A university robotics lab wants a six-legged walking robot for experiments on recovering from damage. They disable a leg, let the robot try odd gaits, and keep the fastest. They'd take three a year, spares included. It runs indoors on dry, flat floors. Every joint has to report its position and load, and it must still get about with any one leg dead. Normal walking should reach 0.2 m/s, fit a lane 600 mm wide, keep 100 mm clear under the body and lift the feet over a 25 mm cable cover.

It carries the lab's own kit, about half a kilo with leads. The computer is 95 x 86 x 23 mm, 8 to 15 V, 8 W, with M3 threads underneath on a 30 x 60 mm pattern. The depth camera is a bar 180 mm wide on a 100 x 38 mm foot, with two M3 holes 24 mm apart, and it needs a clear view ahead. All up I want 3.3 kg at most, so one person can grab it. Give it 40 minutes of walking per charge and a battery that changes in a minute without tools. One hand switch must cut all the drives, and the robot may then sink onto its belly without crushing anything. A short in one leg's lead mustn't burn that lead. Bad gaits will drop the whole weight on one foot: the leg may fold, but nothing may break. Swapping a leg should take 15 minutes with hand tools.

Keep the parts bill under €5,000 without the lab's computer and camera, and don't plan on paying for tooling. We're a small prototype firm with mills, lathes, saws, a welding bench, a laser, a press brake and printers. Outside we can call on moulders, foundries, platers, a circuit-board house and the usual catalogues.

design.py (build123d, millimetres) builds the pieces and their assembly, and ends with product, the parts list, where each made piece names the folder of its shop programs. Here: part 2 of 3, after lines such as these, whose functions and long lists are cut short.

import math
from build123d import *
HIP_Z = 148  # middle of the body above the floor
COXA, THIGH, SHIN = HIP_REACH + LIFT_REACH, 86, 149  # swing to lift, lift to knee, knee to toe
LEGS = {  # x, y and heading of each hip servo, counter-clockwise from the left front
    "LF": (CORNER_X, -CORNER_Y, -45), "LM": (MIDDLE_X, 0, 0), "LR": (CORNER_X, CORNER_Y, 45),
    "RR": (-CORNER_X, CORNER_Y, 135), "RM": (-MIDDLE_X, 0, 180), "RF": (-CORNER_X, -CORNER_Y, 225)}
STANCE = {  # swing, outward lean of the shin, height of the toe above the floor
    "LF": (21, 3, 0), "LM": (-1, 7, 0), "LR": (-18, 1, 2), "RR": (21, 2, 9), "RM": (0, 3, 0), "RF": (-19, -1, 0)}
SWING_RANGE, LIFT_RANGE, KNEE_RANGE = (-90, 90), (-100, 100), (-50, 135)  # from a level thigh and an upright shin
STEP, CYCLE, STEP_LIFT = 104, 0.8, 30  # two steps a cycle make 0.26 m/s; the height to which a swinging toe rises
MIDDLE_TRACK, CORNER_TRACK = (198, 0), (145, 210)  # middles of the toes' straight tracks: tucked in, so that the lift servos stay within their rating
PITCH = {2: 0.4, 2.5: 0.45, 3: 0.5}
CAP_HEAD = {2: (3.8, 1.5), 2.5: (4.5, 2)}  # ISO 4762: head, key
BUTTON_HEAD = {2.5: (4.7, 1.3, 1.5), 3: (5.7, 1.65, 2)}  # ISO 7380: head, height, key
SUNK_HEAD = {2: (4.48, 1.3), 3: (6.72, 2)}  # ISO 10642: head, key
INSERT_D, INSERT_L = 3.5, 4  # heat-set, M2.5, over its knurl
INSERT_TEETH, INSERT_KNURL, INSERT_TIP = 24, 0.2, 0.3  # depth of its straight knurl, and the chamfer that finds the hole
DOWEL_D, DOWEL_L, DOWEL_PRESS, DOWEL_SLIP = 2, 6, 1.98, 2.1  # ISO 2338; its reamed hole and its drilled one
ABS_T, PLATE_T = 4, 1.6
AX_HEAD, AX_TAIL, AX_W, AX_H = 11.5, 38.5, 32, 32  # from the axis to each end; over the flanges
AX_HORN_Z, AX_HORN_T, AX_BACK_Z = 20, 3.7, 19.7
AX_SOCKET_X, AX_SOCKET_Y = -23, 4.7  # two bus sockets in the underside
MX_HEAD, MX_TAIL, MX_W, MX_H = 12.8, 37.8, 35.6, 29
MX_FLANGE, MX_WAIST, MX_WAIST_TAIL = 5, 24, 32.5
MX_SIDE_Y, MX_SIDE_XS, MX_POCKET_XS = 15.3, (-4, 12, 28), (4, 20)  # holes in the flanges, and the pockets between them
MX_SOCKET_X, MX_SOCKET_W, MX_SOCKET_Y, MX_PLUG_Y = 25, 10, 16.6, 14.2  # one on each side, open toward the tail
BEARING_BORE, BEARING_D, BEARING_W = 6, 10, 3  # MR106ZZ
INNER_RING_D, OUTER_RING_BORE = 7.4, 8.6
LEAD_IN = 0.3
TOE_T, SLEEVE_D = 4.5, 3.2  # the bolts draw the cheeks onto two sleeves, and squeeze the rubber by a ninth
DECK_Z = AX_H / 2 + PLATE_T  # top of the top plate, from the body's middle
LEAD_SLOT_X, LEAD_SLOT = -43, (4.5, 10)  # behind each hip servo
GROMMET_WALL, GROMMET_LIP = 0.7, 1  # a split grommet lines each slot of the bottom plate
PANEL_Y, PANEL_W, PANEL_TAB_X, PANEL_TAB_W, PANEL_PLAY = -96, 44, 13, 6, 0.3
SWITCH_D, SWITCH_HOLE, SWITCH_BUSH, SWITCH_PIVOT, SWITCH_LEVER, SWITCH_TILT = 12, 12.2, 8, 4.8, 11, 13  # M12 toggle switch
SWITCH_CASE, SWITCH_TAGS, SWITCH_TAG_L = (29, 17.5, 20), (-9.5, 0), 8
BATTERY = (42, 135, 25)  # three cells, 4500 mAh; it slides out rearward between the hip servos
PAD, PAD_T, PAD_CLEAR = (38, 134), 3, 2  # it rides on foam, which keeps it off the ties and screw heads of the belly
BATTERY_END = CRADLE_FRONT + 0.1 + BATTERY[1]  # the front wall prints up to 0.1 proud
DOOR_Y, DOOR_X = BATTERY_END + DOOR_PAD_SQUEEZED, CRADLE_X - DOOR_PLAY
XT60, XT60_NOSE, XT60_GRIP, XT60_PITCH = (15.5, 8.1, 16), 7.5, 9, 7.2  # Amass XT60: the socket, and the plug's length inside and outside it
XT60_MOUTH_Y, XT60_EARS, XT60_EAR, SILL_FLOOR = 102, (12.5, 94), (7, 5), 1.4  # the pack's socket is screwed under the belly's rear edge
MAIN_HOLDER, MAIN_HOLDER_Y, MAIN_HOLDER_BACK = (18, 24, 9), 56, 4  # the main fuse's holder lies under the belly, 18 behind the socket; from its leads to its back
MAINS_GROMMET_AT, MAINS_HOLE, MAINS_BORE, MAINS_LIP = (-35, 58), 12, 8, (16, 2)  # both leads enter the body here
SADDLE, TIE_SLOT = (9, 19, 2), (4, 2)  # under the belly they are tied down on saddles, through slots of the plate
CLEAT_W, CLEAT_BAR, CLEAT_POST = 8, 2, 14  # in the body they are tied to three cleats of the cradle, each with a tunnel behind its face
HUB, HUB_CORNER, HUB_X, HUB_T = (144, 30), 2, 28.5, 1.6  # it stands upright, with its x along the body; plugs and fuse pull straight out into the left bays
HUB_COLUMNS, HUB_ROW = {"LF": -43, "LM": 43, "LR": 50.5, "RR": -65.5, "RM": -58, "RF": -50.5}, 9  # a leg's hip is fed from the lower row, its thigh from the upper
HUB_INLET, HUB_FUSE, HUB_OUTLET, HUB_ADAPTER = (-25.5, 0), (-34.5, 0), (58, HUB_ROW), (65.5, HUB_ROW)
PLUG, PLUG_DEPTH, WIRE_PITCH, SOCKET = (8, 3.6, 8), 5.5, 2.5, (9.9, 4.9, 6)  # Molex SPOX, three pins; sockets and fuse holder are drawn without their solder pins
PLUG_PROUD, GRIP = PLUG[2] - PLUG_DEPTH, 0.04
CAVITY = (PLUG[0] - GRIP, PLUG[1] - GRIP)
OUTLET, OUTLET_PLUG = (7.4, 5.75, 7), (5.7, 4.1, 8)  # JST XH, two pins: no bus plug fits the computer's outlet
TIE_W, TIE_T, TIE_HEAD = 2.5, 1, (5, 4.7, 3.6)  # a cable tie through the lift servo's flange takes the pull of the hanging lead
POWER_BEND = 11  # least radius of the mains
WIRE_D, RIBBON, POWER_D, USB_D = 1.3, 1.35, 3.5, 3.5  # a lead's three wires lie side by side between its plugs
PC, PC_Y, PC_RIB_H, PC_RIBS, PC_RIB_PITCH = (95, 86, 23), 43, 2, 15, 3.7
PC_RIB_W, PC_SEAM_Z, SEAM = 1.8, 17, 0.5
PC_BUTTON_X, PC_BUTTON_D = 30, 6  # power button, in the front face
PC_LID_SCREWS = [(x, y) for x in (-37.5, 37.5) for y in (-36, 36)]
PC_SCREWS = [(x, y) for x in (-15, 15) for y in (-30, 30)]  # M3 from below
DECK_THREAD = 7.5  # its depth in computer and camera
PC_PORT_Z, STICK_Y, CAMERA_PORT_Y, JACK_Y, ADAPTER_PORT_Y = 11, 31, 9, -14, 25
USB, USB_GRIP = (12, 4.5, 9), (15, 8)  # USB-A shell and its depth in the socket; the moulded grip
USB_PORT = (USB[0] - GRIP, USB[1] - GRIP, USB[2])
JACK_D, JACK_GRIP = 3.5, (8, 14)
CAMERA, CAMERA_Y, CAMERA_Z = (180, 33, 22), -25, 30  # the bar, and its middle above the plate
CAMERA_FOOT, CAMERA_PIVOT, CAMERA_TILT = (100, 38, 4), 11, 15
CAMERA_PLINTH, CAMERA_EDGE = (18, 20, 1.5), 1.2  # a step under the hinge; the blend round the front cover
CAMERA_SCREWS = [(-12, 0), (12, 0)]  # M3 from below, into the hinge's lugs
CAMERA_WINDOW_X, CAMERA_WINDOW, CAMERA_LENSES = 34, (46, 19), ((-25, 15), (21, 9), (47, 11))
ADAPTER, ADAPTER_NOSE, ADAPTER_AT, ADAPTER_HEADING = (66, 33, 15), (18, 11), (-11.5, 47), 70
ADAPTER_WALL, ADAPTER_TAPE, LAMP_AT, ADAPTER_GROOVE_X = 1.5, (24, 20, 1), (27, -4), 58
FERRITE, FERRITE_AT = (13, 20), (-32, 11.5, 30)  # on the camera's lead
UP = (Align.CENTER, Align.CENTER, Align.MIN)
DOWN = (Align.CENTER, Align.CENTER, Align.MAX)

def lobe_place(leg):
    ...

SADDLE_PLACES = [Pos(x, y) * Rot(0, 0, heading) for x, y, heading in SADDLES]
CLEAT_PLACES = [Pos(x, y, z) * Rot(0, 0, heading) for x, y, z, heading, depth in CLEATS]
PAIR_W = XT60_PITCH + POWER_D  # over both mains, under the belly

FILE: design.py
def make_cable_tie():
    """Drawn tight round the rim of a servo's flange and a lead beside it, with its tail cut off; the origin is the hole's outer end."""
    width, height = MX_FLANGE + WIRE_D + 0.1, 2 * RIBBON + WIRE_D + 0.1
    with BuildPart() as tie:
        with BuildSketch(Plane.YZ), Locations((-width / 2, -(height + TIE_T) / 2)):
            RectangleRounded(width + 2 * TIE_T, height + 2 * TIE_T, TIE_T)
            Rectangle(width, height, mode=Mode.SUBTRACT)
        extrude(amount=TIE_W / 2, both=True)
        with Locations((0, 0, -(height + TIE_T) / 2)):
            Box(TIE_HEAD[0], TIE_HEAD[2], TIE_HEAD[1], align=(Align.CENTER, Align.MIN, Align.CENTER))
    return tie.part


def mains_tie(width, height):
    """Drawn tight round that section, with the leads along x and its head toward -y."""
    with BuildPart() as tie:
        with BuildSketch(Plane.YZ):
            RectangleRounded(width + 2 * TIE_T, height + 2 * TIE_T, TIE_T)
            Rectangle(width, height, mode=Mode.SUBTRACT)
        extrude(amount=TIE_W / 2, both=True)
        with Locations((0, -width / 2, 0)):
            Box(TIE_HEAD[1], TIE_HEAD[2], TIE_HEAD[0], align=(Align.CENTER, Align.MAX, Align.CENTER))
    return tie.part


def make_cleat_tie():
    return mains_tie(POWER_D + CLEAT_BAR, 2 * POWER_D)


def make_belly_tie():
    return mains_tie(POWER_D + SADDLE[2] + PLATE_T, PAIR_W)


def make_bearing_inner_ring():
    with BuildPart() as inner:
        Cylinder(INNER_RING_D / 2, BEARING_W, align=UP)
        with Locations((0, 0, BEARING_W / 2)):  # balls and shields
            Cylinder(OUTER_RING_BORE / 2 - 0.05, BEARING_W - 2 * LEAD_IN)
        Hole(BEARING_BORE / 2)
    return inner.part


def make_bearing_outer_ring():
    with BuildPart() as outer:
        Cylinder(BEARING_D / 2, BEARING_W, align=UP)
        Hole(OUTER_RING_BORE / 2)
    return outer.part


# ================================================================ bought equipment
def make_switch_bush():
    with BuildPart() as bush:
        Box(*SWITCH_CASE[:2], 0.6, align=DOWN)
        Cylinder(SWITCH_D / 2, SWITCH_BUSH, align=UP)
        chamfer(bush.edges().group_by(Axis.Z)[-1], 0.8)
        Cylinder(4.37, SWITCH_BUSH, align=UP, mode=Mode.SUBTRACT)
    return bush.part


def make_switch_case():
    with BuildPart() as case:
        with Locations((0, 0, -0.6)):
            Box(*SWITCH_CASE[:2], SWITCH_CASE[2] - 0.6, align=DOWN)
        chamfer(case.edges().group_by(Axis.Z)[0], 1.2)
    return case.part


def make_switch_tag():
    with BuildPart() as tag:
        Box(0.8, 6.3, SWITCH_TAG_L, align=DOWN)
        with Locations(Pos(0, 0, -5) * Rot(0, 90, 0)):
            Hole(0.8)
    return tag.part


def make_switch_lever():
    with BuildPart() as lever:
        Sphere(4.32)
        Cone(1.6, 2.2, SWITCH_LEVER, align=UP)
        with Locations((0, 0, SWITCH_LEVER)):
            Sphere(2.2)
    return lever.part


def make_switch_nut():
    with BuildPart() as nut:
        with BuildSketch():
            RegularPolygon(7, 6, major_radius=False)
            Circle(SWITCH_D / 2, mode=Mode.SUBTRACT)
        extrude(amount=2.5)
    return nut.part


def make_battery():
    with BuildPart() as pack:
        Box(*BATTERY, align=UP)
        fillet(pack.edges().filter_by(Axis.Y), 2)
    return pack.part


def port(side, y):
    """The mouth of a socket in the computer's side, with z pointing out."""
    return Pos(side * PC[0] / 2, y, PC_PORT_Z) * Rot(0, 0, 90 * side) * Rot(90, 0, 0)


def make_computer():
    with BuildPart() as case:
        Box(*PC, align=UP)
        fillet(case.edges().filter_by(Axis.Y), 2.5)
        with BuildSketch(Plane.XY.offset(PC_SEAM_Z)):  # seam under the lid
            Rectangle(*PC[:2])
            Rectangle(PC[0] - 2 * SEAM, PC[1] - 2 * SEAM, mode=Mode.SUBTRACT)
        extrude(amount=SEAM, mode=Mode.SUBTRACT)
        with Locations((0, 0, PC[2])):
            with GridLocations(PC_RIB_PITCH, 0, PC_RIBS + 1, 1):  # the ribs are level with the lid's two lands
                Box(PC_RIB_PITCH - PC_RIB_W, PC[1], PC_RIB_H, align=DOWN, mode=Mode.SUBTRACT)
            with Locations(*PC_LID_SCREWS):
                Hole(3, 1.2)
        with Locations(port(-1, STICK_Y), port(-1, CAMERA_PORT_Y), port(1, ADAPTER_PORT_Y), port(1, 5)):
            Box(*USB_PORT, align=DOWN, mode=Mode.SUBTRACT)
        with BuildSketch(Plane.XZ.offset(PC[1] / 2)), Locations((PC_BUTTON_X, PC_PORT_Z)):  # the gap round the button
            Circle(PC_BUTTON_D / 2 + SEAM)
            Circle(PC_BUTTON_D / 2, mode=Mode.SUBTRACT)
        extrude(amount=-1, mode=Mode.SUBTRACT)
        with Locations(port(1, -20)):  # video socket
            Box(15, 5.5, 7, align=DOWN, mode=Mode.SUBTRACT)
        with Locations(*[port(-1, JACK_Y - 10 * k) for k in range(3)]):  # supply and two audio jacks
            Hole((JACK_D - GRIP) / 2, USB[2])
        with Locations(*PC_SCREWS):
            Cylinder(1.5, DECK_THREAD, align=UP, mode=Mode.SUBTRACT)
    return case.part


def make_computer_lid_screw():
    with BuildPart() as head:
        Cylinder(3, 1.2, align=DOWN)
        with BuildSketch():
            RegularPolygon(1, 6, major_radius=False)
        extrude(amount=-0.8, mode=Mode.SUBTRACT)
    return head.part


def usb_plug(grip, sleeve=0):
    with BuildPart() as plug:
        Box(*USB, align=DOWN)
        with BuildSketch():
            RectangleRounded(*USB_GRIP, 2)
        extrude(amount=grip)
        chamfer(plug.edges().group_by(Axis.Z)[-1], 1.2)
        if sleeve:
            with Locations((0, 0, grip)):
                Cone(2.8, 2.2, sleeve, align=UP)
    return plug.part


def make_radio_stick():
    return usb_plug(28)


def make_camera_plug():
    return usb_plug(24, 8)


def make_adapter_plug():
    return usb_plug(14, 3)


def make_supply_plug():
    with BuildPart() as plug:
        Cylinder(JACK_D / 2, USB[2], align=DOWN)
        Cylinder(JACK_GRIP[0] / 2, JACK_GRIP[1], align=UP)
        chamfer(plug.edges().group_by(Axis.Z)[-1], 1)
    return plug.part


def make_camera_ferrite():
    with BuildPart() as ferrite:
        Cylinder(FERRITE[0] / 2, FERRITE[1])
        fillet(ferrite.edges().filter_by(GeomType.CIRCLE), 2)
        Hole(USB_D / 2)
    return ferrite.part


def make_camera_foot():
    with BuildPart() as foot:
        with BuildSketch():
            SlotOverall(*CAMERA_FOOT[:2])
        extrude(amount=CAMERA_FOOT[2])
        fillet(foot.edges().group_by(Axis.Z)[-1], 2.5)
        with BuildSketch(Plane.YZ):  # lugs of the tilting hinge
            with Locations((0, CAMERA_PIVOT)):
                Circle(5)
                Rectangle(10, CAMERA_PIVOT - 1, align=(Align.CENTER, Align.MAX))
                Circle(2, mode=Mode.SUBTRACT)
        extrude(amount=CAMERA_SCREWS[1][0] + 5, both=True)
        with Locations((0, 0, CAMERA_FOOT[2])):
            Box(14, 12, 2 * CAMERA_PIVOT, align=UP, mode=Mode.SUBTRACT)
        with BuildSketch(Plane.YZ.shift_origin((0, 0, CAMERA_FOOT[2]))):  # step under the hinge
            Trapezoid(CAMERA_PLINTH[1], CAMERA_PLINTH[2], 45, align=(Align.CENTER, Align.MIN))
        extrude(amount=CAMERA_PLINTH[0] / 2, both=True)
        with Locations(*CAMERA_SCREWS):
            Cylinder(1.5, DECK_THREAD, align=UP, mode=Mode.SUBTRACT)
    return foot.part


def lens_seat(x):
    return Pos(x, 1.5 - CAMERA[1] / 2, 0) * Rot(90, 0, 0)


def make_camera_bar():
    """The origin is the bar's middle; it looks along -y."""
    length, depth, height = CAMERA
    front, drop = Plane.XZ.offset(depth / 2), CAMERA_Z - CAMERA_PIVOT
    with BuildPart() as bar:
        with BuildSketch(Plane.XZ):
            RectangleRounded(length, height, 9)
        extrude(amount=depth / 2, both=True)
        fillet(bar.edges().group_by(Axis.Y)[-1], 3)
        fillet(bar.edges().group_by(Axis.Y)[0], CAMERA_EDGE)
        with BuildSketch(Plane.XZ.offset(depth / 2 - 8)):  # seam behind the front cover
            RectangleRounded(length + 2, height + 2, 10)
            RectangleRounded(length - 0.8, height - 0.8, 8.6, mode=Mode.SUBTRACT)
        extrude(amount=0.5, mode=Mode.SUBTRACT)
        with BuildSketch(front):
            with GridLocations(2 * CAMERA_WINDOW_X, 0, 2, 1):
                SlotOverall(*CAMERA_WINDOW)
            with Locations((-76, -5), (76, -5)):  # microphones
                Circle(1.2)
        extrude(amount=-1.5, mode=Mode.SUBTRACT)
        with Locations((0, -depth / 2 - 11, 0)):  # scoop between the windows
            Cylinder(15, height, mode=Mode.SUBTRACT)
        for x, d in CAMERA_LENSES:
            with Locations(lens_seat(x)):
                Hole(d / 2, 2)
        with BuildSketch(Plane.YZ):  # neck
            with Locations((0, -drop)):
                Circle(5)
                Rectangle(10, drop, align=(Align.CENTER, Align.MIN))
        extrude(amount=7, both=True)
        with Locations(Pos(0, 0, -drop) * Rot(0, 90, 0)):
            Cylinder(2, 24)
    return bar.part


def camera_lens(d):
    with BuildPart() as lens:
        Cylinder(d / 2, 2, align=DOWN)
        Cone(d / 2, d / 2 - 1.5, 0.8, align=UP)
    return lens.part


def make_projector_lens():
    return camera_lens(CAMERA_LENSES[0][1])


def make_colour_lens():
    return camera_lens(CAMERA_LENSES[1][1])


def make_depth_lens():
    return camera_lens(CAMERA_LENSES[2][1])


def adapter_shape(wall):
    """The adapter lies along +x, from its narrow USB end."""
    length, width, height = ADAPTER
    rows = [(wall, *ADAPTER_NOSE), (0.55 * length, width, height), (length - wall, width, height)]
    with BuildPart() as shape:
        for x, w, h in rows:
            with BuildSketch(Plane.YZ.offset(x)):
                with Locations((0, h / 2)):
                    RectangleRounded(w - 2 * wall, h - 2 * wall, 2.5 - wall)
        loft(ruled=True)
    return shape.part


def adapter_mouth():
    return Pos(0.75 * ADAPTER[0], ADAPTER[1] / 2, ADAPTER[2] / 2) * Rot(-90, 0, 0)


def make_adapter_case():
    outside, room = adapter_shape(0), adapter_shape(ADAPTER_WALL)
    with BuildPart() as case:
        add(outside)
        add(room, mode=Mode.SUBTRACT)
        with Locations((ADAPTER_GROOVE_X, 0, ADAPTER[2])):  # finger groove across the wide end
            Box(3, ADAPTER[1], SEAM, align=DOWN, mode=Mode.SUBTRACT)
        with Locations(adapter_mouth()):  # bus socket
            Box(SOCKET[0], SOCKET[1], SOCKET[2] + 1, align=DOWN)
            Box(*CAVITY, PLUG_DEPTH, align=DOWN, mode=Mode.SUBTRACT)
        with Locations((*LAMP_AT, ADAPTER[2] / 2)):
            Cylinder(4, ADAPTER[2], align=UP, mode=Mode.SUBTRACT)
    return case.part


def make_adapter_board():
    with BuildPart() as board:
        with BuildSketch(Plane.XY.offset(ADAPTER_WALL)):
            edge = [(3, 6), (0.55 * ADAPTER[0], 13), (ADAPTER[0] - 3, 13)]
            Polygon(*[(x, -y) for x, y in edge], *reversed(edge), align=None)
        extrude(amount=1.6)
    return board.part


def make_adapter_lamp():
    with BuildPart() as lamp:
        Cylinder(4, ADAPTER[2] - ADAPTER_WALL - 1.6, align=UP)
        fillet(lamp.edges().group_by(Axis.Z)[-1], 1.5)
    return lamp.part


def make_adapter_serial_socket():
    """Nine-pin D-sub, shell size E, with its flange."""
    with BuildPart() as socket:
        with BuildSketch():
            RectangleRounded(ADAPTER[1] - 1, 12.5, 1.2)
        extrude(amount=7)
        with BuildSketch(Plane.XY.offset(7)) as shell:
            Trapezoid(18.5, 9.2, 80)
            fillet(shell.vertices(), 2.5)
            offset(amount=-0.6, mode=Mode.SUBTRACT)
            with GridLocations(25, 0, 2, 1):
                RegularPolygon(2.4, 6, major_radius=False)
                Circle(1.4, mode=Mode.SUBTRACT)
        extrude(amount=5)
    return socket.part


def make_adapter_coupler():
    """Moulded USB socket of the extension lead, over the adapter's own plug."""
    with BuildPart() as coupler:
        with BuildSketch():
            RectangleRounded(USB_GRIP[0] + 1, USB_GRIP[1], 2)
        extrude(amount=20)
        chamfer(coupler.edges().group_by(Axis.Z)[-1], 1.5)
        Box(*USB_PORT, align=UP, mode=Mode.SUBTRACT)
    return coupler.part


def make_adapter_usb_shell():
    with BuildPart() as shell:
        Box(*USB, align=UP)
    return shell.part


def make_adapter_tape():
    with BuildPart() as tape:
        with BuildSketch():
            RectangleRounded(*ADAPTER_TAPE[:2], 2)
        extrude(amount=ADAPTER_TAPE[2])
    return tape.part


# ================================================================ standard fasteners
def cap_screw(d, length):
    head, key = CAP_HEAD[d]
    with BuildPart() as screw:
        Cylinder(head / 2, d, align=UP)
        Cylinder(d / 2, length, align=DOWN)
        with BuildSketch(Plane.XY.offset(d)):
            RegularPolygon(key / 2, 6, major_radius=False)
        extrude(amount=-0.55 * d, mode=Mode.SUBTRACT)
    return screw.part


def button_screw(d, length):
    head, height, key = BUTTON_HEAD[d]
    with BuildPart() as screw:
        Cylinder(head / 2, 0.3 * height, align=UP)
        with Locations((0, 0, 0.3 * height)):
            Cone(head / 2, 0.7 * key, 0.7 * height, align=UP)
        Cylinder(d / 2, length, align=DOWN)
        with BuildSketch(Plane.XY.offset(height)):
            RegularPolygon(key / 2, 6, major_radius=False)
        extrude(amount=-0.65 * height, mode=Mode.SUBTRACT)
    return screw.part


def sunk_screw(d, length):
    head, key = SUNK_HEAD[d]
    with BuildPart() as screw:
        Cone(d / 2, head / 2, (head - d) / 2, align=DOWN)
        Cylinder(d / 2, length, align=DOWN)
        with BuildSketch():
            RegularPolygon(key / 2, 6, major_radius=False)
        extrude(amount=-0.4 * d, mode=Mode.SUBTRACT)
    return screw.part


def pan_screw(length):
    """ISO 7045 M2."""
    with BuildPart() as screw:
        Cylinder(2, 0.7, align=UP)
        with Locations((0, 0, 0.7)):
            Cone(2, 1.2, 0.9, align=UP)
        Cylinder(1, length, align=DOWN)
        with BuildSketch(Plane.XY.offset(1.6)):
            Rectangle(2, 0.5)
            Rectangle(0.5, 2)
        extrude(amount=-0.9, mode=Mode.SUBTRACT)
    return screw.part


def hexagon(across, bore, height):
    with BuildPart() as part:
        with BuildSketch():
            RegularPolygon(across / 2, 6, major_radius=False)
            Circle(bore / 2, mode=Mode.SUBTRACT)
        extrude(amount=height)
    return part.part


def make_insert():
    with BuildPart() as insert:
        Cylinder(INSERT_D / 2, INSERT_L, align=DOWN)
        chamfer(insert.edges().group_by(Axis.Z)[0], INSERT_TIP)
        with BuildSketch(), PolarLocations(INSERT_D / 2, INSERT_TEETH, start_angle=180 / INSERT_TEETH):  # knurl
            RegularPolygon(INSERT_KNURL, 4)
        extrude(amount=-INSERT_L, mode=Mode.SUBTRACT)
        Hole(1.25)
    return insert.part


def make_dowel():
    with BuildPart() as dowel:
        Cylinder(DOWEL_D / 2, DOWEL_L, align=UP)
        chamfer(dowel.edges().filter_by(GeomType.CIRCLE), 0.2)
    return dowel.part


# ================================================================ places
BODY = Pos(0, 0, HIP_Z)
DECK, FLOOR = BODY * Pos(0, 0, DECK_Z), BODY * Pos(0, 0, -AX_H / 2)  # top faces of the two plates
FLIP = Rot(180, 0, 0)
HORN_SIDE, IDLER_SIDE = Rot(90, 0, 0), Rot(-90, 0, 0)  # all six legs are alike: the horns are on the same hand
OUTWARD, INWARD = Plane.YZ.location, Rot(0, 0, 180) * Plane.YZ.location
SWITCH = BODY * Pos(0, PANEL_Y + ABS_T / 2, 0) * Rot(90, 0, 0)
HUB_FACE, UPRIGHT = BODY * Pos(HUB_X + HUB_T, 0, 0) * OUTWARD, Rot(0, 0, 90)
INLET_MOUTH, OUTLET_MOUTH = HUB_FACE * Pos(*HUB_INLET, XT60[2]) * UPRIGHT, HUB_FACE * Pos(*HUB_OUTLET, OUTLET[2]) * UPRIGHT
BATTERY_MOUTH = BODY * Pos(0, XT60_MOUTH_Y, -DECK_Z - XT60[1] / 2) * Rot(-90, 0, 0)
BELLY, DOOR = FLOOR * Pos(0, 0, -PLATE_T), FLOOR * Pos(0, DOOR_Y, PAD_T)  # the bottom plate's underside
MAIN_HOLDER_SEAT = BELLY * Pos(XT60_PITCH / 2, MAIN_HOLDER_Y)
LEAD_SIDES = {"LF": 1, "LM": 1, "LR": -1, "RR": 1, "RM": 1, "RF": -1}  # the side of each hip servo from which its leads come
COMPUTER, CAMERA_BASE = DECK * Pos(0, PC_Y, 0), DECK * Pos(0, CAMERA_Y, 0)
CAMERA_BAR = CAMERA_BASE * Pos(0, 0, CAMERA_Z)
ADAPTER_BASE = DECK * Pos(*ADAPTER_AT, PC[2] + ADAPTER_TAPE[2]) * Rot(0, 0, ADAPTER_HEADING)
COUPLER = ADAPTER_BASE * Pos(0, 0, ADAPTER_NOSE[1] / 2) * INWARD


def thigh_angle(lean, raised=0):
    """The lift at which the toe of a shin with that lean stands so high above the floor."""
    drop = SHIN * math.cos(math.radians(lean)) + TOE_T / 2 * abs(math.sin(math.radians(lean)))
    return math.degrees(math.asin((drop + raised - HIP_Z) / THIGH))


class Leg:
    """The frames of one leg: x points outward, z up."""

    def __init__(self, name):
        self.name, self.number = name, list(LEGS).index(name)
        self.swing, lean, raised = STANCE[name]
        self.lift = thigh_angle(lean, raised)
        self.knee = lean - self.lift
        self.mount = BODY * lobe_place(name)
        self.hip = self.mount * Rot(0, 0, self.swing)
        self.fork_end = self.hip * Pos(COXA, 0, 0)
        self.thigh = self.fork_end * Rot(0, -self.lift, 0)
        self.middle = self.thigh * Pos(THIGH / 2, 0, 0)
        self.shin = self.thigh * Pos(THIGH, 0, 0) * Rot(0, -self.knee, 0)
        self.foot = self.shin * OUTWARD
        self.servos = [self.thigh * HORN_SIDE, self.thigh * Pos(THIGH, 0, 0) * HORN_SIDE * Rot(0, 0, 180)]
        self.outputs = [self.fork_end, self.shin]
        self.outlets = [HUB_FACE * Pos(HUB_COLUMNS[name], row * HUB_ROW, SOCKET[2]) * Rot(0, 0, 90 * row) for row in (-1, 1)]
        self.plugs = [self.mount * Pos(AX_SOCKET_X, LEAD_SIDES[name] * AX_SOCKET_Y, -AX_BACK_Z) * FLIP * Rot(0, 0, 90)]
        reach = THIGH / 2 - MX_SOCKET_X - MX_SOCKET_W / 2
        self.plugs += [self.middle * Pos(x, 0, z) * turn for x, z, turn in ((-reach, -MX_PLUG_Y, OUTWARD), (-reach, MX_PLUG_Y, OUTWARD), (reach, MX_PLUG_Y, INWARD))]
        self.tie = self.thigh * Pos(MX_SIDE_XS[-1], MX_H / 2, -MX_SIDE_Y)

    def copies(self, piece, count=1):
        return [f"{piece}-{self.number * count + k + 1}" for k in range(count)]


def spots(frame, points, z=0):
    return [frame * Pos(x, y, z) for x, y in points]


def point(frame, x=0, y=0, z=0):
    return [round(v, 3) for v in (frame * Pos(x, y, z)).position]


def way(frame, x, y, z):
    return [round(v, 6) for v in (frame * Pos(x, y, z)).position - frame.position]


def names(piece, first, last):
    return [f"{piece}-{k}" for k in range(first, last + 1)]


legs = [Leg(name) for name in LEGS]
SIDES, SHIN_FACES = (HORN_SIDE, IDLER_SIDE), (HORN_SIDE, HORN_SIDE * Rot(0, 180, 0))
HUB_MOUTHS = [outlet for leg in legs for outlet in leg.outlets] + [HUB_FACE * Pos(*HUB_ADAPTER, SOCKET[2]) * UPRIGHT]

# ================================================================ wiring
# Rails: the battery gives 11.1 V (9.9 to 12.6 V) through its XT60 plug (60 A), the 35 A main fuse and the 35 A toggle switch to the hub's XT60 inlet, on 14 AWG silicone leads.
#   Only 18 mm of red lead lie ahead of the main fuse, tied down on a saddle. The mains pass the plate in a grommet, and are tied 8 mm from the socket and on each side of the switch's tags.
#   The pack's own protection board opens at 9.9 V. The pack is taken out to be charged.
#   Servo rail: 11.1 V behind a 30 A blade fuse; about 4 A walking, 30 A with all 18 servos stalled. The switch is the stop: it cuts all drives, and the computer too.
#   Computer rail: 13.8 V, 0.6 A, from the hub's step-up converter, behind a 2 A fuse of its own ahead of the servos' fuse; pin 1 of its outlet is ground, pin 2 plus.
#   USB rail: 5 V, 0.5 A a socket, from the computer to the camera, the bus adapter and the radio stick.
# Each servo holds its own driver and encoder and has no brake. Each leg has two branches of the servo rail, on 3 A plugs and 22 AWG wire,
#   and each branch has its own 3 A resettable fuse on the hub: lower socket > hip servo (2.2 A stalled); upper socket > lift servo > knee servo (2.8 A both stalled).
# All bus leads are wired pin for pin: 1 ground, 2 supply, 3 data. The adapter's lead joins ground and data at the hub.
# The switch's tags and the XT60's cups are soldered and covered with shrink sleeve, which is left off
CLIP_ZS = (-12.3, -7.9)  # heights of the hip and thigh leads in the cradle's clips
TRUNK = [(38.5, -76.2, -10.5, 5), (29.5, -75.3, -12, 0.5), (21.8, -70.8, -12, -3), (18.8, -62, -12, -6.5)]  # the right legs' leads go round the hub's front end: x, y and the two heights
TRUNK += [(x, y, *CLIP_ZS) for x, y in ((17, -53.5), (10, -49.4), (0, -49.3), (-11, -49.4), (-18, -51), (-25, -53.4), (-29.4, -48.5), (-27.5, -39),  # and on along the cradle
                                        (-25.2, -30), (-25.1, -22), (-25.1, -4), (-25.1, 22), (-25.1, 56), (-25.4, 65))]
TRUNK_X, TRUNK_Y, LANE = 44, -72, 1.5  # where the front leads turn along the hub; from lane to lane
LANES = {"RR": (0, 18), "RM": (1, 14), "RF": (2, 8), "LF": (3, 0)}  # each leg's lane, and how many points of the trunk it follows
BRANCHES = {  # from there to the slot behind each hip
    "LF": [(44.5, -79, -9.5, -1)], "LM": [(46, 40, -9, 8.5), (53.5, 27, -9.5, 5)], "LR": [(43.3, 52.5, -9, 8), (45.5, 58, -9.3, 5), (45.3, 66, -9.5, 1), (42.5, 75, -9.5, -2)],
    "RR": [(-30, 70.5, -12, -6.5), (-37, 71.5, -11, -4.5), (-40.5, 76, -10, -3)], "RM": [(-31, -16.5, -12, -7), (-42, -19, -11, -5.5), (-53, -19.5, -10, -3.5)],
    "RF": [(-21, -57.5, -12, -7.5), (-33, -63, -11.5, -6), (-42, -72.5, -10, -4)]}
BOWS = {"LF": 18, "LM": -18, "LR": 18, "RR": -32, "RM": -28, "RF": 16}  # each thigh lead passes beside its skid; full swing and lift take 175 of its 185 or more from grommet to tie
LOOPS = {  # the slack that hangs under each thigh, from the lift axis, clear of the tucked shin
    "LF": [(-12, -3, -35), (5, -12, -48), (23, -15, -58), (35, -15, -50), (31, -14, -38), (21, -8, -31), (16.5, 2, -30)],
    "LM": [(-42, -22, -39), (-27, -30, -54), (4, -32, -70), (31, -32, -72), (39, -32, -49), (22, -29, -28), (14, -14, -31), (15, 2, -31)],
    "LR": [(-12, 0, -36), (8, -4, -52), (30, -6, -57), (38, -2, -46), (27, 5, -35)], "RR": [(-13, 0, -31), (-6, 0, -43), (5, 0, -46), (17, 4, -35)],
    "RM": [(-25, 2, -42), (-19, 2, -57), (-4, 2, -56), (14, 4, -37)], "RF": [(-27, 10, -44), (-23, 15, -62), (-6, 15, -55), (13, 10, -38)]}
LONG_LEADS = ("LM",)  # hangs free from the hip on
TURNS = {-1: [(-30.5, 27.5, -24.2), (-36.3, 37.5, -28.8)], 1: [(-26.5, 32.8, -24), (-31.8, 39.5, -28.8)]}  # the red and the black main, from the second saddle toward the grommet
BAY_LOOPS = [[(-58.5, 54, -0.8), (-63.5, 45, -0.2), (-61.5, 34, 1.5), (-52.5, 24.5, 4), (-38, 14.5, 5.5)],
             [(-38, -13, 5), (-52, -23, 3), (-61.5, -33, 0.8), (-63, -45, -0.6), (-54, -60, -0.8), (-38, -67.7, 1.8)]]


def cable(d, finish, *through):
    return {"d": d, "finish": finish, "through": [list(p) for p in through]}


def via(frame, *points, body="body"):
    return [(body, point(frame, *p)) for p in points]


def mouth(frame, z=PLUG_PROUD, x=0, sense=1, body="body"):
    """Where a wire leaves a plug (sense 1) or enters it (-1)."""
    return body, point(frame, x, 0, z), way(frame, 0, 0, sense)


def bend(frame, radius, angles):
    """Points on an arc that passes the frame's origin along z and turns toward its x."""
    return [mouth(frame * Pos(radius, 0, 0) * Rot(0, angle, 0), 0, -radius) for angle in angles]


def run(frame, *points, across=None, body="body"):
    """Points on a lead's way; across is the step from wire to wire, where a clip, grommet or tie sets it."""
    return [(body, Vector(point(frame, *p)), across and Vector(way(frame, *across))) for p in points]


def lead(start, stops, end, bodies=("body", "body"), pins=(1, 2, 3)):
    """Wires from plug to plug, pin for pin; they twist evenly between the places that set how they lie."""
    first, last = (run(plug, (0, 0, PLUG_PROUD), across=(WIRE_PITCH, 0, 0))[0] for plug in (start, end))
    points = [at for body, at, step in (first, *stops, last)]
    ways = [Vector(way(start, 0, 0, 1))] + [(b - a).normalized() for a, b in zip(points, points[2:])] + [Vector(way(end, 0, 0, -1))]
    steps, held = [first[2]], 0
    for k, (body, at, step) in enumerate((*stops, last), 1):
        carried = (steps[-1] - ways[k] * steps[-1].dot(ways[k])).normalized() * RIBBON
        if step is not None:
            step = -step if k <= len(stops) and step.dot(carried) < 0 else step
            twist = math.degrees(math.atan2(carried.cross(step).dot(ways[k]), carried.dot(step)))
            for i in range(held + 1, k):
                steps[i] = steps[i].rotate(Axis((0, 0, 0), ways[i]), twist * (i - held) / (k - held))
            held = k
        steps.append(carried if step is None else step)
    return [cable(WIRE_D, "black plastic", mouth(start, x=(pin - 2) * WIRE_PITCH, body=bodies[0]),
                  *[(body, point(Pos(at + step * (pin - 2)))) for (body, at, _), step in zip(stops, steps[1:])],
                  mouth(end, x=(pin - 2) * WIRE_PITCH, sense=-1, body=bodies[1])) for pin in pins]


def to_slot(leg, row):
    """Between the plates, from the hub down through the grommet: row 0 is the hip's lead, row 1 the thigh's."""
    name, side, edgewise, stops = leg.name, LEAD_SIDES[leg.name], (0, 0, RIBBON), []
    if name in LANES:
        lane, count = LANES[name]
        x, corners = TRUNK_X + lane * LANE, [Vector(TRUNK_X, TRUNK_Y)] + [Vector(*p[:2]) for p in TRUNK] + [Vector(*BRANCHES["RR"][0][:2])]
        radius = x - point(leg.outlets[row], z=PLUG_PROUD)[0]
        stops += run(BODY, (x, HUB_COLUMNS[name] - radius, (-9.5, 7.8)[row]), across=edgewise)
        if lane:
            stops += run(BODY, (x, TRUNK_Y, (-9.8, 7 - 2 * lane)[row]), across=edgewise)
        for before, here, after, heights in zip(corners, corners[1:], corners[2:], TRUNK[:count]):
            at = here + Vector(0, 0, 1).cross(after - before).normalized() * lane * LANE
            stops += run(BODY, (at.X, at.Y, heights[2 + row]), across=edgewise)
    stops += run(BODY, *[(x, y, heights[row]) for x, y, *heights in BRANCHES[name]], across=edgewise)
    y, bend = (1.5, -1.5)[row] * RIBBON, ([(12, -9.5), (4.8, -10.4)], [(12, -2.5), (2.8, -4), (-1.6, -9.3)])[row]
    return (stops + run(leg.mount, *[(LEAD_SLOT_X, side * y, z) for y, z in bend])
            + run(leg.mount, *[(LEAD_SLOT_X, side * y, z) for z in (GROMMET_LIP - AX_H / 2, -DECK_Z - GROMMET_LIP)], across=(0, RIBBON, 0)))

def leg_leads(leg):
    hip, thigh, side, bow = f"{leg.name} hip", f"{leg.name} thigh", LEAD_SIDES[leg.name], BOWS[leg.name]
    spread = (0, WIRE_PITCH, WIRE_PITCH if leg.name[0] == "L" else -WIRE_PITCH)
    tied = (-MX_FLANGE - WIRE_D / 2 - 0.05, -RIBBON - (WIRE_D + TIE_T + 0.1) / 2)
    to_hip = run(leg.mount, (-41.5, side * 2.6, -24.8), (-36.5, side * 3.4, -29), (-29.5, side * 4.2, -29.8), (-24.6, side * 4.6, -27))
    out = [(-42, -side * 4.5, -24.8)] if bow * side < 0 else [(-46.5, -side * 2, -25), (-49, side * 5, -28.5), (-43, side * 11.5, -28.5)]  # past the hip's lead, or round it
    to_thigh = (run(leg.mount, *out, (-33, bow / 2 + math.copysign(3, bow), -28.5), (-16, bow * 0.9, -28.5))
                + run(leg.hip, *[(3, bow, -28.5), (22, bow / 2, -29)][:1 if leg.name in LONG_LEADS else 2], body=hip)
                + run(leg.thigh, *LOOPS[leg.name], across=spread, body=thigh) + run(leg.thigh, (18.5, 8.3, -25), (21.5, 8.8, -19.6), body=thigh)
                + run(leg.tie, *[(x, *tied) for x in (-TIE_W / 2, TIE_W / 2)], across=(0, 0, RIBBON), body=thigh)
                + run(leg.thigh, *[(x, y, -15.6) for x, y in ((37, 8.8), (42, 9), (45.5, 7.5), (47, 4.3), (45.5, 1.2))], across=(0, 0, RIBBON), body=thigh) + run(leg.thigh, (40.5, -0.2, -15.1), body=thigh))
    link = run(leg.middle, *[(x, 0, MX_PLUG_Y + z) for x, z in ((-5.5, 1.6), (0, 4), (5.5, 1.6))], body=thigh)
    return (lead(leg.outlets[0], to_slot(leg, 0) + to_hip, leg.plugs[0]) + lead(leg.outlets[1], to_slot(leg, 1) + to_thigh, leg.plugs[1], ("body", thigh))
            + lead(leg.plugs[2], link, leg.plugs[3], (thigh, thigh)))


def power_leads():
    tags, plus, minus = PANEL_Y + ABS_T / 2 + SWITCH_CASE[2] + 5, XT60_PITCH / 2, -XT60_PITCH / 2
    pack = [cable(POWER_D, finish, ("body", point(BODY, x, BATTERY_END, 1), [0, 1, 0]), *bend(BATTERY_MOUTH * Pos(x, 0, XT60_GRIP) * FLIP * UPRIGHT, (1 + DECK_Z + XT60[1] / 2) / 2, (-180, -135, -90, -45)), mouth(BATTERY_MOUTH, XT60_GRIP, x, -1))
            for finish, x in (("red silicone", plus), ("black silicone", minus))]
    behind, terminals = BATTERY_MOUTH * Pos(0, 0, -XT60[2]) * FLIP, MAIN_HOLDER_SEAT * Pos(0, 0, -MAIN_HOLDER[2] / 2) * Rot(90, 0, 0)
    low = -SADDLE[2] - POWER_D / 2

    def saddle(k, side):
        return mouth(BELLY * SADDLE_PLACES[k] * Pos(0, side, low) * INWARD, 0)

    def grommet(side):
        """Up through it, and over toward the right."""
        bore = FLOOR * Pos(*MAINS_GROMMET_AT) * Pos(side * POWER_D / 2)
        return (bend(bore * Pos(0, 0, -PLATE_T - MAINS_LIP[1]) * Rot(0, 0, -90), POWER_BEND, (-90, -45, 0))
                + bend(bore * Pos(0, 0, MAINS_LIP[1]) * Rot(0, 0, 180), POWER_BEND + (side + 1) * (POWER_D + 0.2) / 2, (0, 45, 90)))

    def cleat(k, side):
        return [mouth(FLOOR * CLEAT_PLACES[k] * Pos(0, 0, side * POWER_D / 2) * OUTWARD, z) for z in (-TIE_W / 2, TIE_W / 2)]

    def bays(k, side):
        """The slack that loops out into a right bay; the black lead lies on the red."""
        return via(BODY, *[(x, y, z + side * (POWER_D + 0.4) / 2) for x, y, z in BAY_LOOPS[k]])

    def inlet(x):
        return bend(INLET_MOUTH * Pos(x, 0, XT60_GRIP) * FLIP * Rot(0, 0, -90), POWER_BEND + 1, (-90, -45, 0))

    def to_switch(side):
        return grommet(side) + bays(0, side) + cleat(0, side) + bays(1, side) + cleat(1, side)

    return pack + [
        cable(POWER_D, "red silicone", mouth(behind, 0, plus), saddle(0, minus), mouth(terminals, -MAIN_HOLDER[1] / 2)),
        cable(POWER_D, "red silicone", mouth(terminals, MAIN_HOLDER[1] / 2), *via(BODY, (-2.6, 29.1, -21.6)), saddle(1, minus), *via(BODY, *TURNS[-1]), *to_switch(-1),
              ("body", point(BODY, SWITCH_TAGS[0] - 0.4, tags, 0), [1, 0, 0])),
        cable(POWER_D, "red silicone", ("body", point(BODY, SWITCH_TAGS[1] + 0.4, tags, 0), [0.8, 0, 0.6]), *via(BODY, (8.5, -69.8, 5.8)), *cleat(2, -1),
              *via(BODY, (30, -75.8, 9.3), (42, -74.5, 11), (54, -63, 10), (65, -48, 7)), *inlet(plus)),
        cable(POWER_D, "black silicone", mouth(behind, 0, minus), saddle(0, plus), *[mouth(terminals * Pos(-XT60_PITCH, 0.6), z) for z in (-MAIN_HOLDER[1] / 2, MAIN_HOLDER[1] / 2)],
              *via(BODY, (-7.7, 34.2, -21.4)), saddle(1, plus), *via(BODY, *TURNS[1]), *to_switch(1), *via(BODY, (-10, -68.8, 7), (0, -68.3, 10.6), (9, -69.7, 11.8)), *cleat(2, 1),
              *via(BODY, (30, -77.7, 12.5), (43, -78.2, 11.8), (56, -67.5, 5), (65, -49, -1.5)), *inlet(minus))]


def deck_leads():
    supply = [cable(WIRE_D, finish, mouth(OUTLET_MOUTH, OUTLET_PLUG[2] - PLUG_DEPTH, k * WIRE_PITCH / 2),
                    *via(BODY, *[(x, y, z + k) for x, y, z in ((48, 62, 9.5), (54, 73, 13), (53.5, 84, 20), (44, 89, 21.5), (0, 88.5, 20), (-42, 89, 21.5), (-51, 84, 20))],
                         *[(x - k, y - k / 2, z) for x, y, z in ((-56, 76, 12), (-65, 66, 1), (-72, 54, -6), (-74, 40, 0))], (-72, 30 - k, 21)),
                    mouth(COMPUTER * port(-1, JACK_Y), JACK_GRIP[1], k, -1)) for finish, k in (("yellow plastic", -1), ("red plastic", 1))]
    bus = lead(HUB_MOUTHS[-1], run(BODY, (45, 68, 9.5), (50.5, 75.5, 14.5), (50.5, 85, 24), (41, 91.5, 26.5), (8, 94, 28), (-16, 95, 28), (-26, 98, 35), (-22, 102, 45)), ADAPTER_BASE * adapter_mouth(), pins=(1, 3))
    gap = [(-13.5, 6.5), (-8.2, 7.9), (-4.4, 11.8), (-3, 18.3), (-1.6, 24.8), (2.3, 28.7), (7.5, 30.2), (14, 31)]  # y and z of the way up between the computer and the tilted camera
    coil = []
    for turn in range(3):  # the camera's spare lead lies round its foot and over the computer
        r = 4.2 * turn
        coil += via(DECK, (-54 - r, 6 + r / 3, 26), (-57 - r, -8, 15), (-50 - r / 2, -26 - r / 2, 9), (-28 - r / 2, -36 - r, 9.5 - turn), (0, -37 - r, 10 - turn), (19 + r, -32 - r / 2, 7.5),
                    *[(26 + r, y, z) for y, z in gap], (18 + r / 2, 26 + r / 2, 34), (-2, 31 + r, 37.6), (-22, 31 + r, 37), (-42, 24 + r, 32))
    camera = cable(USB_D, "black plastic", ("camera", point(CAMERA_BAR, 8, CAMERA[1] / 2, 3), [0, 1, 0]), *via(DECK, (4.5, 3.5, 32), (-6, 10.5, 30)),
                   *[mouth(DECK * Pos(*FERRITE_AT) * INWARD, side * FERRITE[1] / 2) for side in (-1, 0, 1)], *coil[:-1],
                   *via(DECK, (-50, 43, 33), (-76, 41, 34), (-90, 43, 30), (-94.5, 47.5, 20.5), (-89.5, 51, 13)), mouth(COMPUTER * port(-1, CAMERA_PORT_Y), 32, sense=-1))
    extension = cable(USB_D, "grey plastic", mouth(COUPLER, 20), *via(DECK, (-19, 19, 32.5), (-16, 10, 34.3), (-15, 2.3, 31)),
                      *via(DECK, *[(x, y, z) for x, (y, z) in zip((-16.3, -18.3, -20.5, -21.5, -22), reversed(gap[:5]))]),
                      *via(DECK, (-22, -28, 6.2), (-15, -41.5, 5.8), (0, -51, 2.3), (18, -53, 2), (41, -44, 3.5), (59, -23, 7), (72, 5, 10), (82, 34, 11), (82, 58, 11)),
                      mouth(COMPUTER * port(1, ADAPTER_PORT_Y), 17, sense=-1))
    return supply + bus + [camera, extension]


# ================================================================ links, joints and order of assembly
def put(copies, frame=BODY, direction=(0, 0, 1), travel=15):
    return {"put": [copies] if isinstance(copies, str) else copies, "from": way(frame, *direction), "travel": travel}


def leg_bodies(leg):
    c = leg.copies
    turning = [c(piece, 2) for piece in ("Thigh servo horn", "Idler disc", "Bearing outer ring")]
    return {
        f"{leg.name} hip": c("Hip servo horn") + c("Hip fork") + c("Hip horn screw", 4) + c("Lift fork") + c("Fork bolt", 4) + c("Fork nut", 4) + c("Cheek screw", 10) + [pair[0] for pair in turning],
        f"{leg.name} thigh": [name for piece in ("Thigh servo case", "Thigh servo sockets", "Bearing inner ring", "Idler cap", "Idler screw", "Thigh bracket") for name in c(piece, 2)]
        + c("Bracket bolt", 4) + c("Bracket nut", 4) + c("Bracket dowel", 2) + c("Servo screw", 8) + c("Servo plug", 4)[1:] + c("Cable tie"),
        f"{leg.name} shin": c("Shin plate", 2) + c("Knee screw", 8) + c("Crossbeam", 4) + c("Beam screw", 8) + c("Foot plate") + c("Toe") + c("Toe sleeve", 2) + c("Foot cheek", 2) + c("Foot bolt", 4) + c("Foot nut", 4)
        + c("Shin screw", 2) + c("Shin nut", 2) + [pair[1] for pair in turning]}


def leg_joints(leg):
    """Positive is counter-clockwise from above at the hip, and up and outward at lift and knee."""
    across = way(leg.hip, 0, -1, 0)
    rows = (("swing", "body", "hip", leg.hip, [0, 0, 1], SWING_RANGE, leg.swing), ("lift", f"{leg.name} hip", "thigh", leg.thigh, across, LIFT_RANGE, leg.lift),
            ("knee", f"{leg.name} thigh", "shin", leg.shin, across, KNEE_RANGE, leg.knee))
    return [{"name": f"{leg.name} {joint}", "type": "hinge", "on": on, "moves": f"{leg.name} {link}", "at": point(frame), "axis": axis, "range": [round(end - now, 1) for end in limits]}
            for joint, on, link, frame, axis, limits, now in rows]


def leg_drives(leg):
    """Peak is the stall torque at 12 V, and rated the fifth of it that the servos' maker advises for steady motion."""
    c = leg.copies
    return [{"joint": f"{leg.name} swing", "by": c("Hip servo case") + c("Hip servo horn"), "rated": 0.36, "peak": 1.8, "speed": 582, "brake": False}] + [
        {"joint": f"{leg.name} {joint}", "by": [c("Thigh servo case", 2)[k], c("Thigh servo horn", 2)[k]], "rated": 0.5, "peak": 2.5, "speed": 330, "brake": False} for k, joint in enumerate(("lift", "knee"))]


def leg_joins(leg):
    c = leg.copies
    sockets = c("Hip servo case") + [c("Thigh servo sockets", 2)[k] for k in (0, 0, 1)]
    pressed = (*zip(c("Bearing outer ring", 2), c("Idler disc", 2)), *zip(c("Bracket dowel", 2), c("Thigh bracket", 2)), *zip(c("Servo plug", 4), sockets))
    return [[a, b, "press"] for a, b in pressed] + [[*c("Cable tie"), c("Thigh servo case", 2)[0], "tie"]]


def leg_steps(leg):
    c, n = leg.copies, leg.name
    out, back, horn, idler = (1, 0, 0), (-1, 0, 0), (0, -1, 0), (0, 1, 0)
    forks = [{"put": c("Hip fork")}, put(c("Fork nut", 4), leg.hip, back, 5), put(c("Lift fork"), leg.hip, out), put(c("Fork bolt", 4), leg.hip, out, 40)]
    foot = [{"put": c("Foot cheek", 2)[:1]}, put(c("Foot plate"), leg.shin, out), put(c("Toe"), leg.shin, out), put(c("Toe sleeve", 2), leg.shin, out), put(c("Foot cheek", 2)[1], leg.shin, out),
            put(c("Foot bolt", 4), leg.shin, out), put(c("Foot nut", 4), leg.shin, back), put(c("Shin nut", 2), leg.shin, out)]
    twin = [{"put": c("Thigh bracket", 2)[1:]}, put(c("Bracket dowel", 2)[1], leg.thigh, back, 8)]
    steps = [{"put": c("Thigh bracket", 2)[:1]}, put(c("Bracket dowel", 2)[0], leg.thigh, out, 8), put(f"@{n} knee bracket", leg.thigh, out),
             put(c("Bracket bolt", 4), leg.thigh, out, 20), put(c("Bracket nut", 4), leg.thigh, back)]
    groups = [{"group": f"{n} forks", "steps": forks}, {"group": f"{n} foot", "steps": foot}, {"group": f"{n} knee bracket", "steps": twin}]
    for k, direction in enumerate((back, out)):
        groups.append({"group": f"{n} idler {k + 1}", "steps": [
            {"put": [c("Idler disc", 2)[k]]}, put([c("Bearing outer ring", 2)[k], c("Bearing inner ring", 2)[k]], leg.thigh, horn, 8), put(c("Idler cap", 2)[k], leg.thigh, idler, 8)]})
        screws = c("Servo screw", 8)[4 * k:4 * k + 4]
        steps += [put([c(piece, 2)[k] for piece in ("Thigh servo case", "Thigh servo sockets", "Thigh servo horn")], leg.thigh, direction, 20),
                  put(screws[:2], leg.thigh, horn), put(screws[2:], leg.thigh, idler), put(f"@{n} idler {k + 1}", leg.thigh, idler), put(c("Idler screw", 2)[k], leg.thigh, idler)]
    steps += [put(c("Shin plate", 2)[1], leg.shin, idler), put(c("Knee screw", 8)[4:], leg.shin, idler), put(c("Crossbeam", 4), leg.shin, horn), put(c("Beam screw", 8)[4:], leg.shin, idler),
              put(f"@{n} foot", leg.shin, horn, 60), put(c("Shin plate", 2)[0], leg.shin, horn), put(c("Knee screw", 8)[:4], leg.shin, horn), put(c("Beam screw", 8)[:4], leg.shin, horn),
              put(c("Shin screw", 2)[0], leg.shin, horn), put(c("Shin screw", 2)[1], leg.shin, idler),
              put(f"@{n} forks", leg.hip, back, 30), put(c("Cheek screw", 10)[:5], leg.hip, horn), put(c("Cheek screw", 10)[5:], leg.hip, idler),
              *[{"put": [c("Servo plug", 4)[k]], "path": [way(leg.thigh, x, 0, 0), way(leg.thigh, 0, 0, z)]} for k, x, z in ((2, 7, 15), (3, -7, 15))]]
    return groups + [{"group": f"{n} leg", "steps": steps}]


def assembly_order():
    """The belly is wired while it lies open: the legs' leads in its clips and slots, the mains soldered and tied. Every plug goes in after the body is closed, from the bays or from below."""
    below, front, rear, left = (0, 0, -1), (0, -1, 0), (0, 1, 0), (1, 0, 0)
    every = lambda piece, count, part: [name for leg in legs for name in leg.copies(piece, count)[part]]
    order = [group for leg in legs for group in leg_steps(leg)] + [
        {"group": "switch", "steps": [{"put": ["Switch panel-1"]}, put(["Switch bush-1", "Switch case-1", "Switch tag-1", "Switch tag-2", "Switch lever-1"], direction=rear, travel=35),
                                      put("Switch nut-1", direction=front, travel=30)]},
        {"group": "hub", "steps": [{"put": ["Power hub-1"]}, put(names("Hub socket", 1, 13) + ["Inlet socket-1", "Outlet socket-1", "Fuse holder-1"], direction=left)]},
        {"group": "cradle", "steps": [{"put": ["Battery cradle-1"]}, put(names("Cradle insert", 1, 4), direction=left), put(names("Cradle insert", 5, 7), direction=below),
                                      put("@hub", direction=left), put(names("Hub screw", 1, 4), direction=left, travel=25)]},
        {"group": "belly", "steps": [
            {"put": ["Bottom plate-1"]}, put("Battery pad-1"), put("@cradle"), put(names("Cradle screw", 1, 3), direction=below), put("Battery socket-1", direction=below), put(names("Sill screw", 1, 2)),
            put("Main fuse holder-1", direction=below), put(names("Holder screw", 1, 2)), put(names("Holder nut", 1, 2), direction=below), put("Mains grommet-1", direction=below), put("@switch", travel=40),
            put(names("Lead saddle", 1, 2), direction=below), {"put": names("Belly tie", 1, 2) + names("Cleat tie", 1, 3), "in_place": "threaded"}]},
        {"group": "pack", "steps": [{"put": ["Battery-1"]}, put("Pull tab-1")]}, {"group": "door", "steps": [{"put": ["Battery door-1"]}, put("Door pad-1", direction=front)]},
        {"put": ["@belly"]}]
    for leg in legs:  # the rear servos slide in over the cradle's tongues, and drop into their windows
        servo = leg.copies("Hip servo case") + leg.copies("Hip servo horn")
        order.append({"put": servo, "path": [[0, 0, AX_BACK_Z - AX_H / 2 + 0.2], way(leg.mount, 30, 0, 0)]} if leg.name in ("LR", "RR") else put(servo))
    order += [put(every("Plate screw", 12, slice(6, 12)), direction=below), put("Top plate-1"), put(every("Plate screw", 12, slice(0, 6))), put(["Computer-1", *names("Computer lid screw", 1, 4)]),
              put(["Camera foot-1", "Camera bar-1", "Projector lens-1", "Colour lens-1", "Depth lens-1"], travel=30), put(names("Deck screw", 1, 6), direction=below, travel=50),
              put(names("Bus plug", 1, 13) + ["Outlet plug-1", "Power plug-1", "Blade fuse-1"], direction=left, travel=9), put(names("Lead grommet", 1, 6), direction=below)]
    for leg in legs:
        order += [put(f"@{leg.name} leg", leg.hip, (1, 0, 0), 40), put(leg.copies("Hip horn screw", 4)), put(leg.copies("Pivot bush"), direction=below), put(leg.copies("Pivot screw"), direction=below, travel=25),
                  {"put": [leg.copies("Servo plug", 4)[1]], "path": [way(leg.thigh, 7, 0, 0), way(leg.thigh, 0, 0, -15)]}, {"put": leg.copies("Cable tie"), "in_place": "threaded"}]
    return order + [put(every("Servo plug", 4, slice(0, 1)), direction=below), put("Adapter tape-1"),
                    put(["Adapter case-1", "Adapter board-1", "Adapter lamp-1", "Adapter serial socket-1", "Adapter USB shell-1"]),
                    put("Adapter coupler-1", COUPLER, travel=10), put("Bus plug-14", ADAPTER_BASE * adapter_mouth()), put("Camera ferrite-1", travel=30),
                    put(["Radio stick-1", "Camera plug-1", "Supply plug-1"], direction=(-1, 0, 0)), put("Adapter plug-1", direction=left),
                    put("Main fuse-1", direction=left), put("@pack", direction=rear, travel=200), put("@door", direction=rear, travel=40), put("Power plug-2", direction=rear)]


def reach_for(leg, x, y, raised=0):
    """Swing, lift and knee that put the lower edge of the toe at (x, y), so high above the floor."""
    hip_x, hip_y, heading = LEGS[leg.name]
    out = math.hypot(x - hip_x, y - hip_y) - COXA
    drop = HIP_Z - raised - TOE_T / 2 * abs(out - THIGH) / SHIN
    span = math.hypot(out, drop)
    lift = math.acos((THIGH ** 2 + span ** 2 - SHIN ** 2) / (2 * THIGH * span)) - math.atan2(drop, out)
    knee = math.acos((THIGH ** 2 + SHIN ** 2 - span ** 2) / (2 * THIGH * SHIN)) - math.pi / 2
    return (math.degrees(math.atan2(y - hip_y, x - hip_x)) - heading + 180) % 360 - 180, math.degrees(lift), math.degrees(knee)


def gait():
    """The tripods step in under the body and walk four cycles, with the planted toes on straight, parallel tracks; then the left front leg feels about."""
    def aim(leg, *angles):
        return {f"{leg.name} {joint}": round(angle - getattr(leg, joint), 1) for joint, angle in zip(("swing", "lift", "knee"), angles)}

    def tripod(which, along=0, raised=0):
        """along runs from -1 at the front end of the tracks to 1 at their rear end."""
        move = {}
        for leg in legs[which::2]:
            x, y, heading = LEGS[leg.name]
            track = CORNER_TRACK if y else MIDDLE_TRACK
            move |= aim(leg, *reach_for(leg, math.copysign(track[0], x), math.copysign(track[1], y) + along * STEP / 2, raised))
        return move

    def stride(k):
        """The k-th eighth of a cycle, counted from the middle of the first tripod's stance."""
        turn, along = divmod(k + 2, 4)
        along = along / 2 - 1
        return tripod(turn % 2, along) | tripod(1 - turn % 2, -along, STEP_LIFT * math.cos(along * math.pi / 2))

    def settle(leg):
        lean = STANCE[leg.name][1]
        return aim(leg, leg.swing, thigh_angle(lean), lean - thigh_angle(lean))

    start = [{joint: angle for leg in legs for joint, angle in settle(leg).items()}, tripod(0, raised=STEP_LIFT), tripod(0), tripod(1, raised=STEP_LIFT)]
    return ([{"move": move, "seconds": CYCLE / 4} for move in start] + [{"move": stride(k), "seconds": CYCLE / 8, "steady": True} for k in range(1, 33)]
            + [{"move": tripod(1), "seconds": CYCLE / 4}] + [{"move": move, "seconds": 0.6} for move in (aim(legs[0], -25, 65, -30), aim(legs[0], 0, 25, 75), tripod(0))])


# ================================================================ parts list
def thread(d, start, end, male=False, pitch=None):
    return {"male": male, "d": d, "pitch": pitch or PITCH[d], "from": list(start), "to": list(end)}


def made(name, material, finish):
    return {name: {"folder": name.lower().replace(" ", "_"), "material": material, "finish": finish}}


def bought(name, sold_as, material, finish, grams, threads=None):
    return {name: {"bought": sold_as, "material": material, "finish": finish, "grams": grams} | ({"threads": threads} if threads else {})}
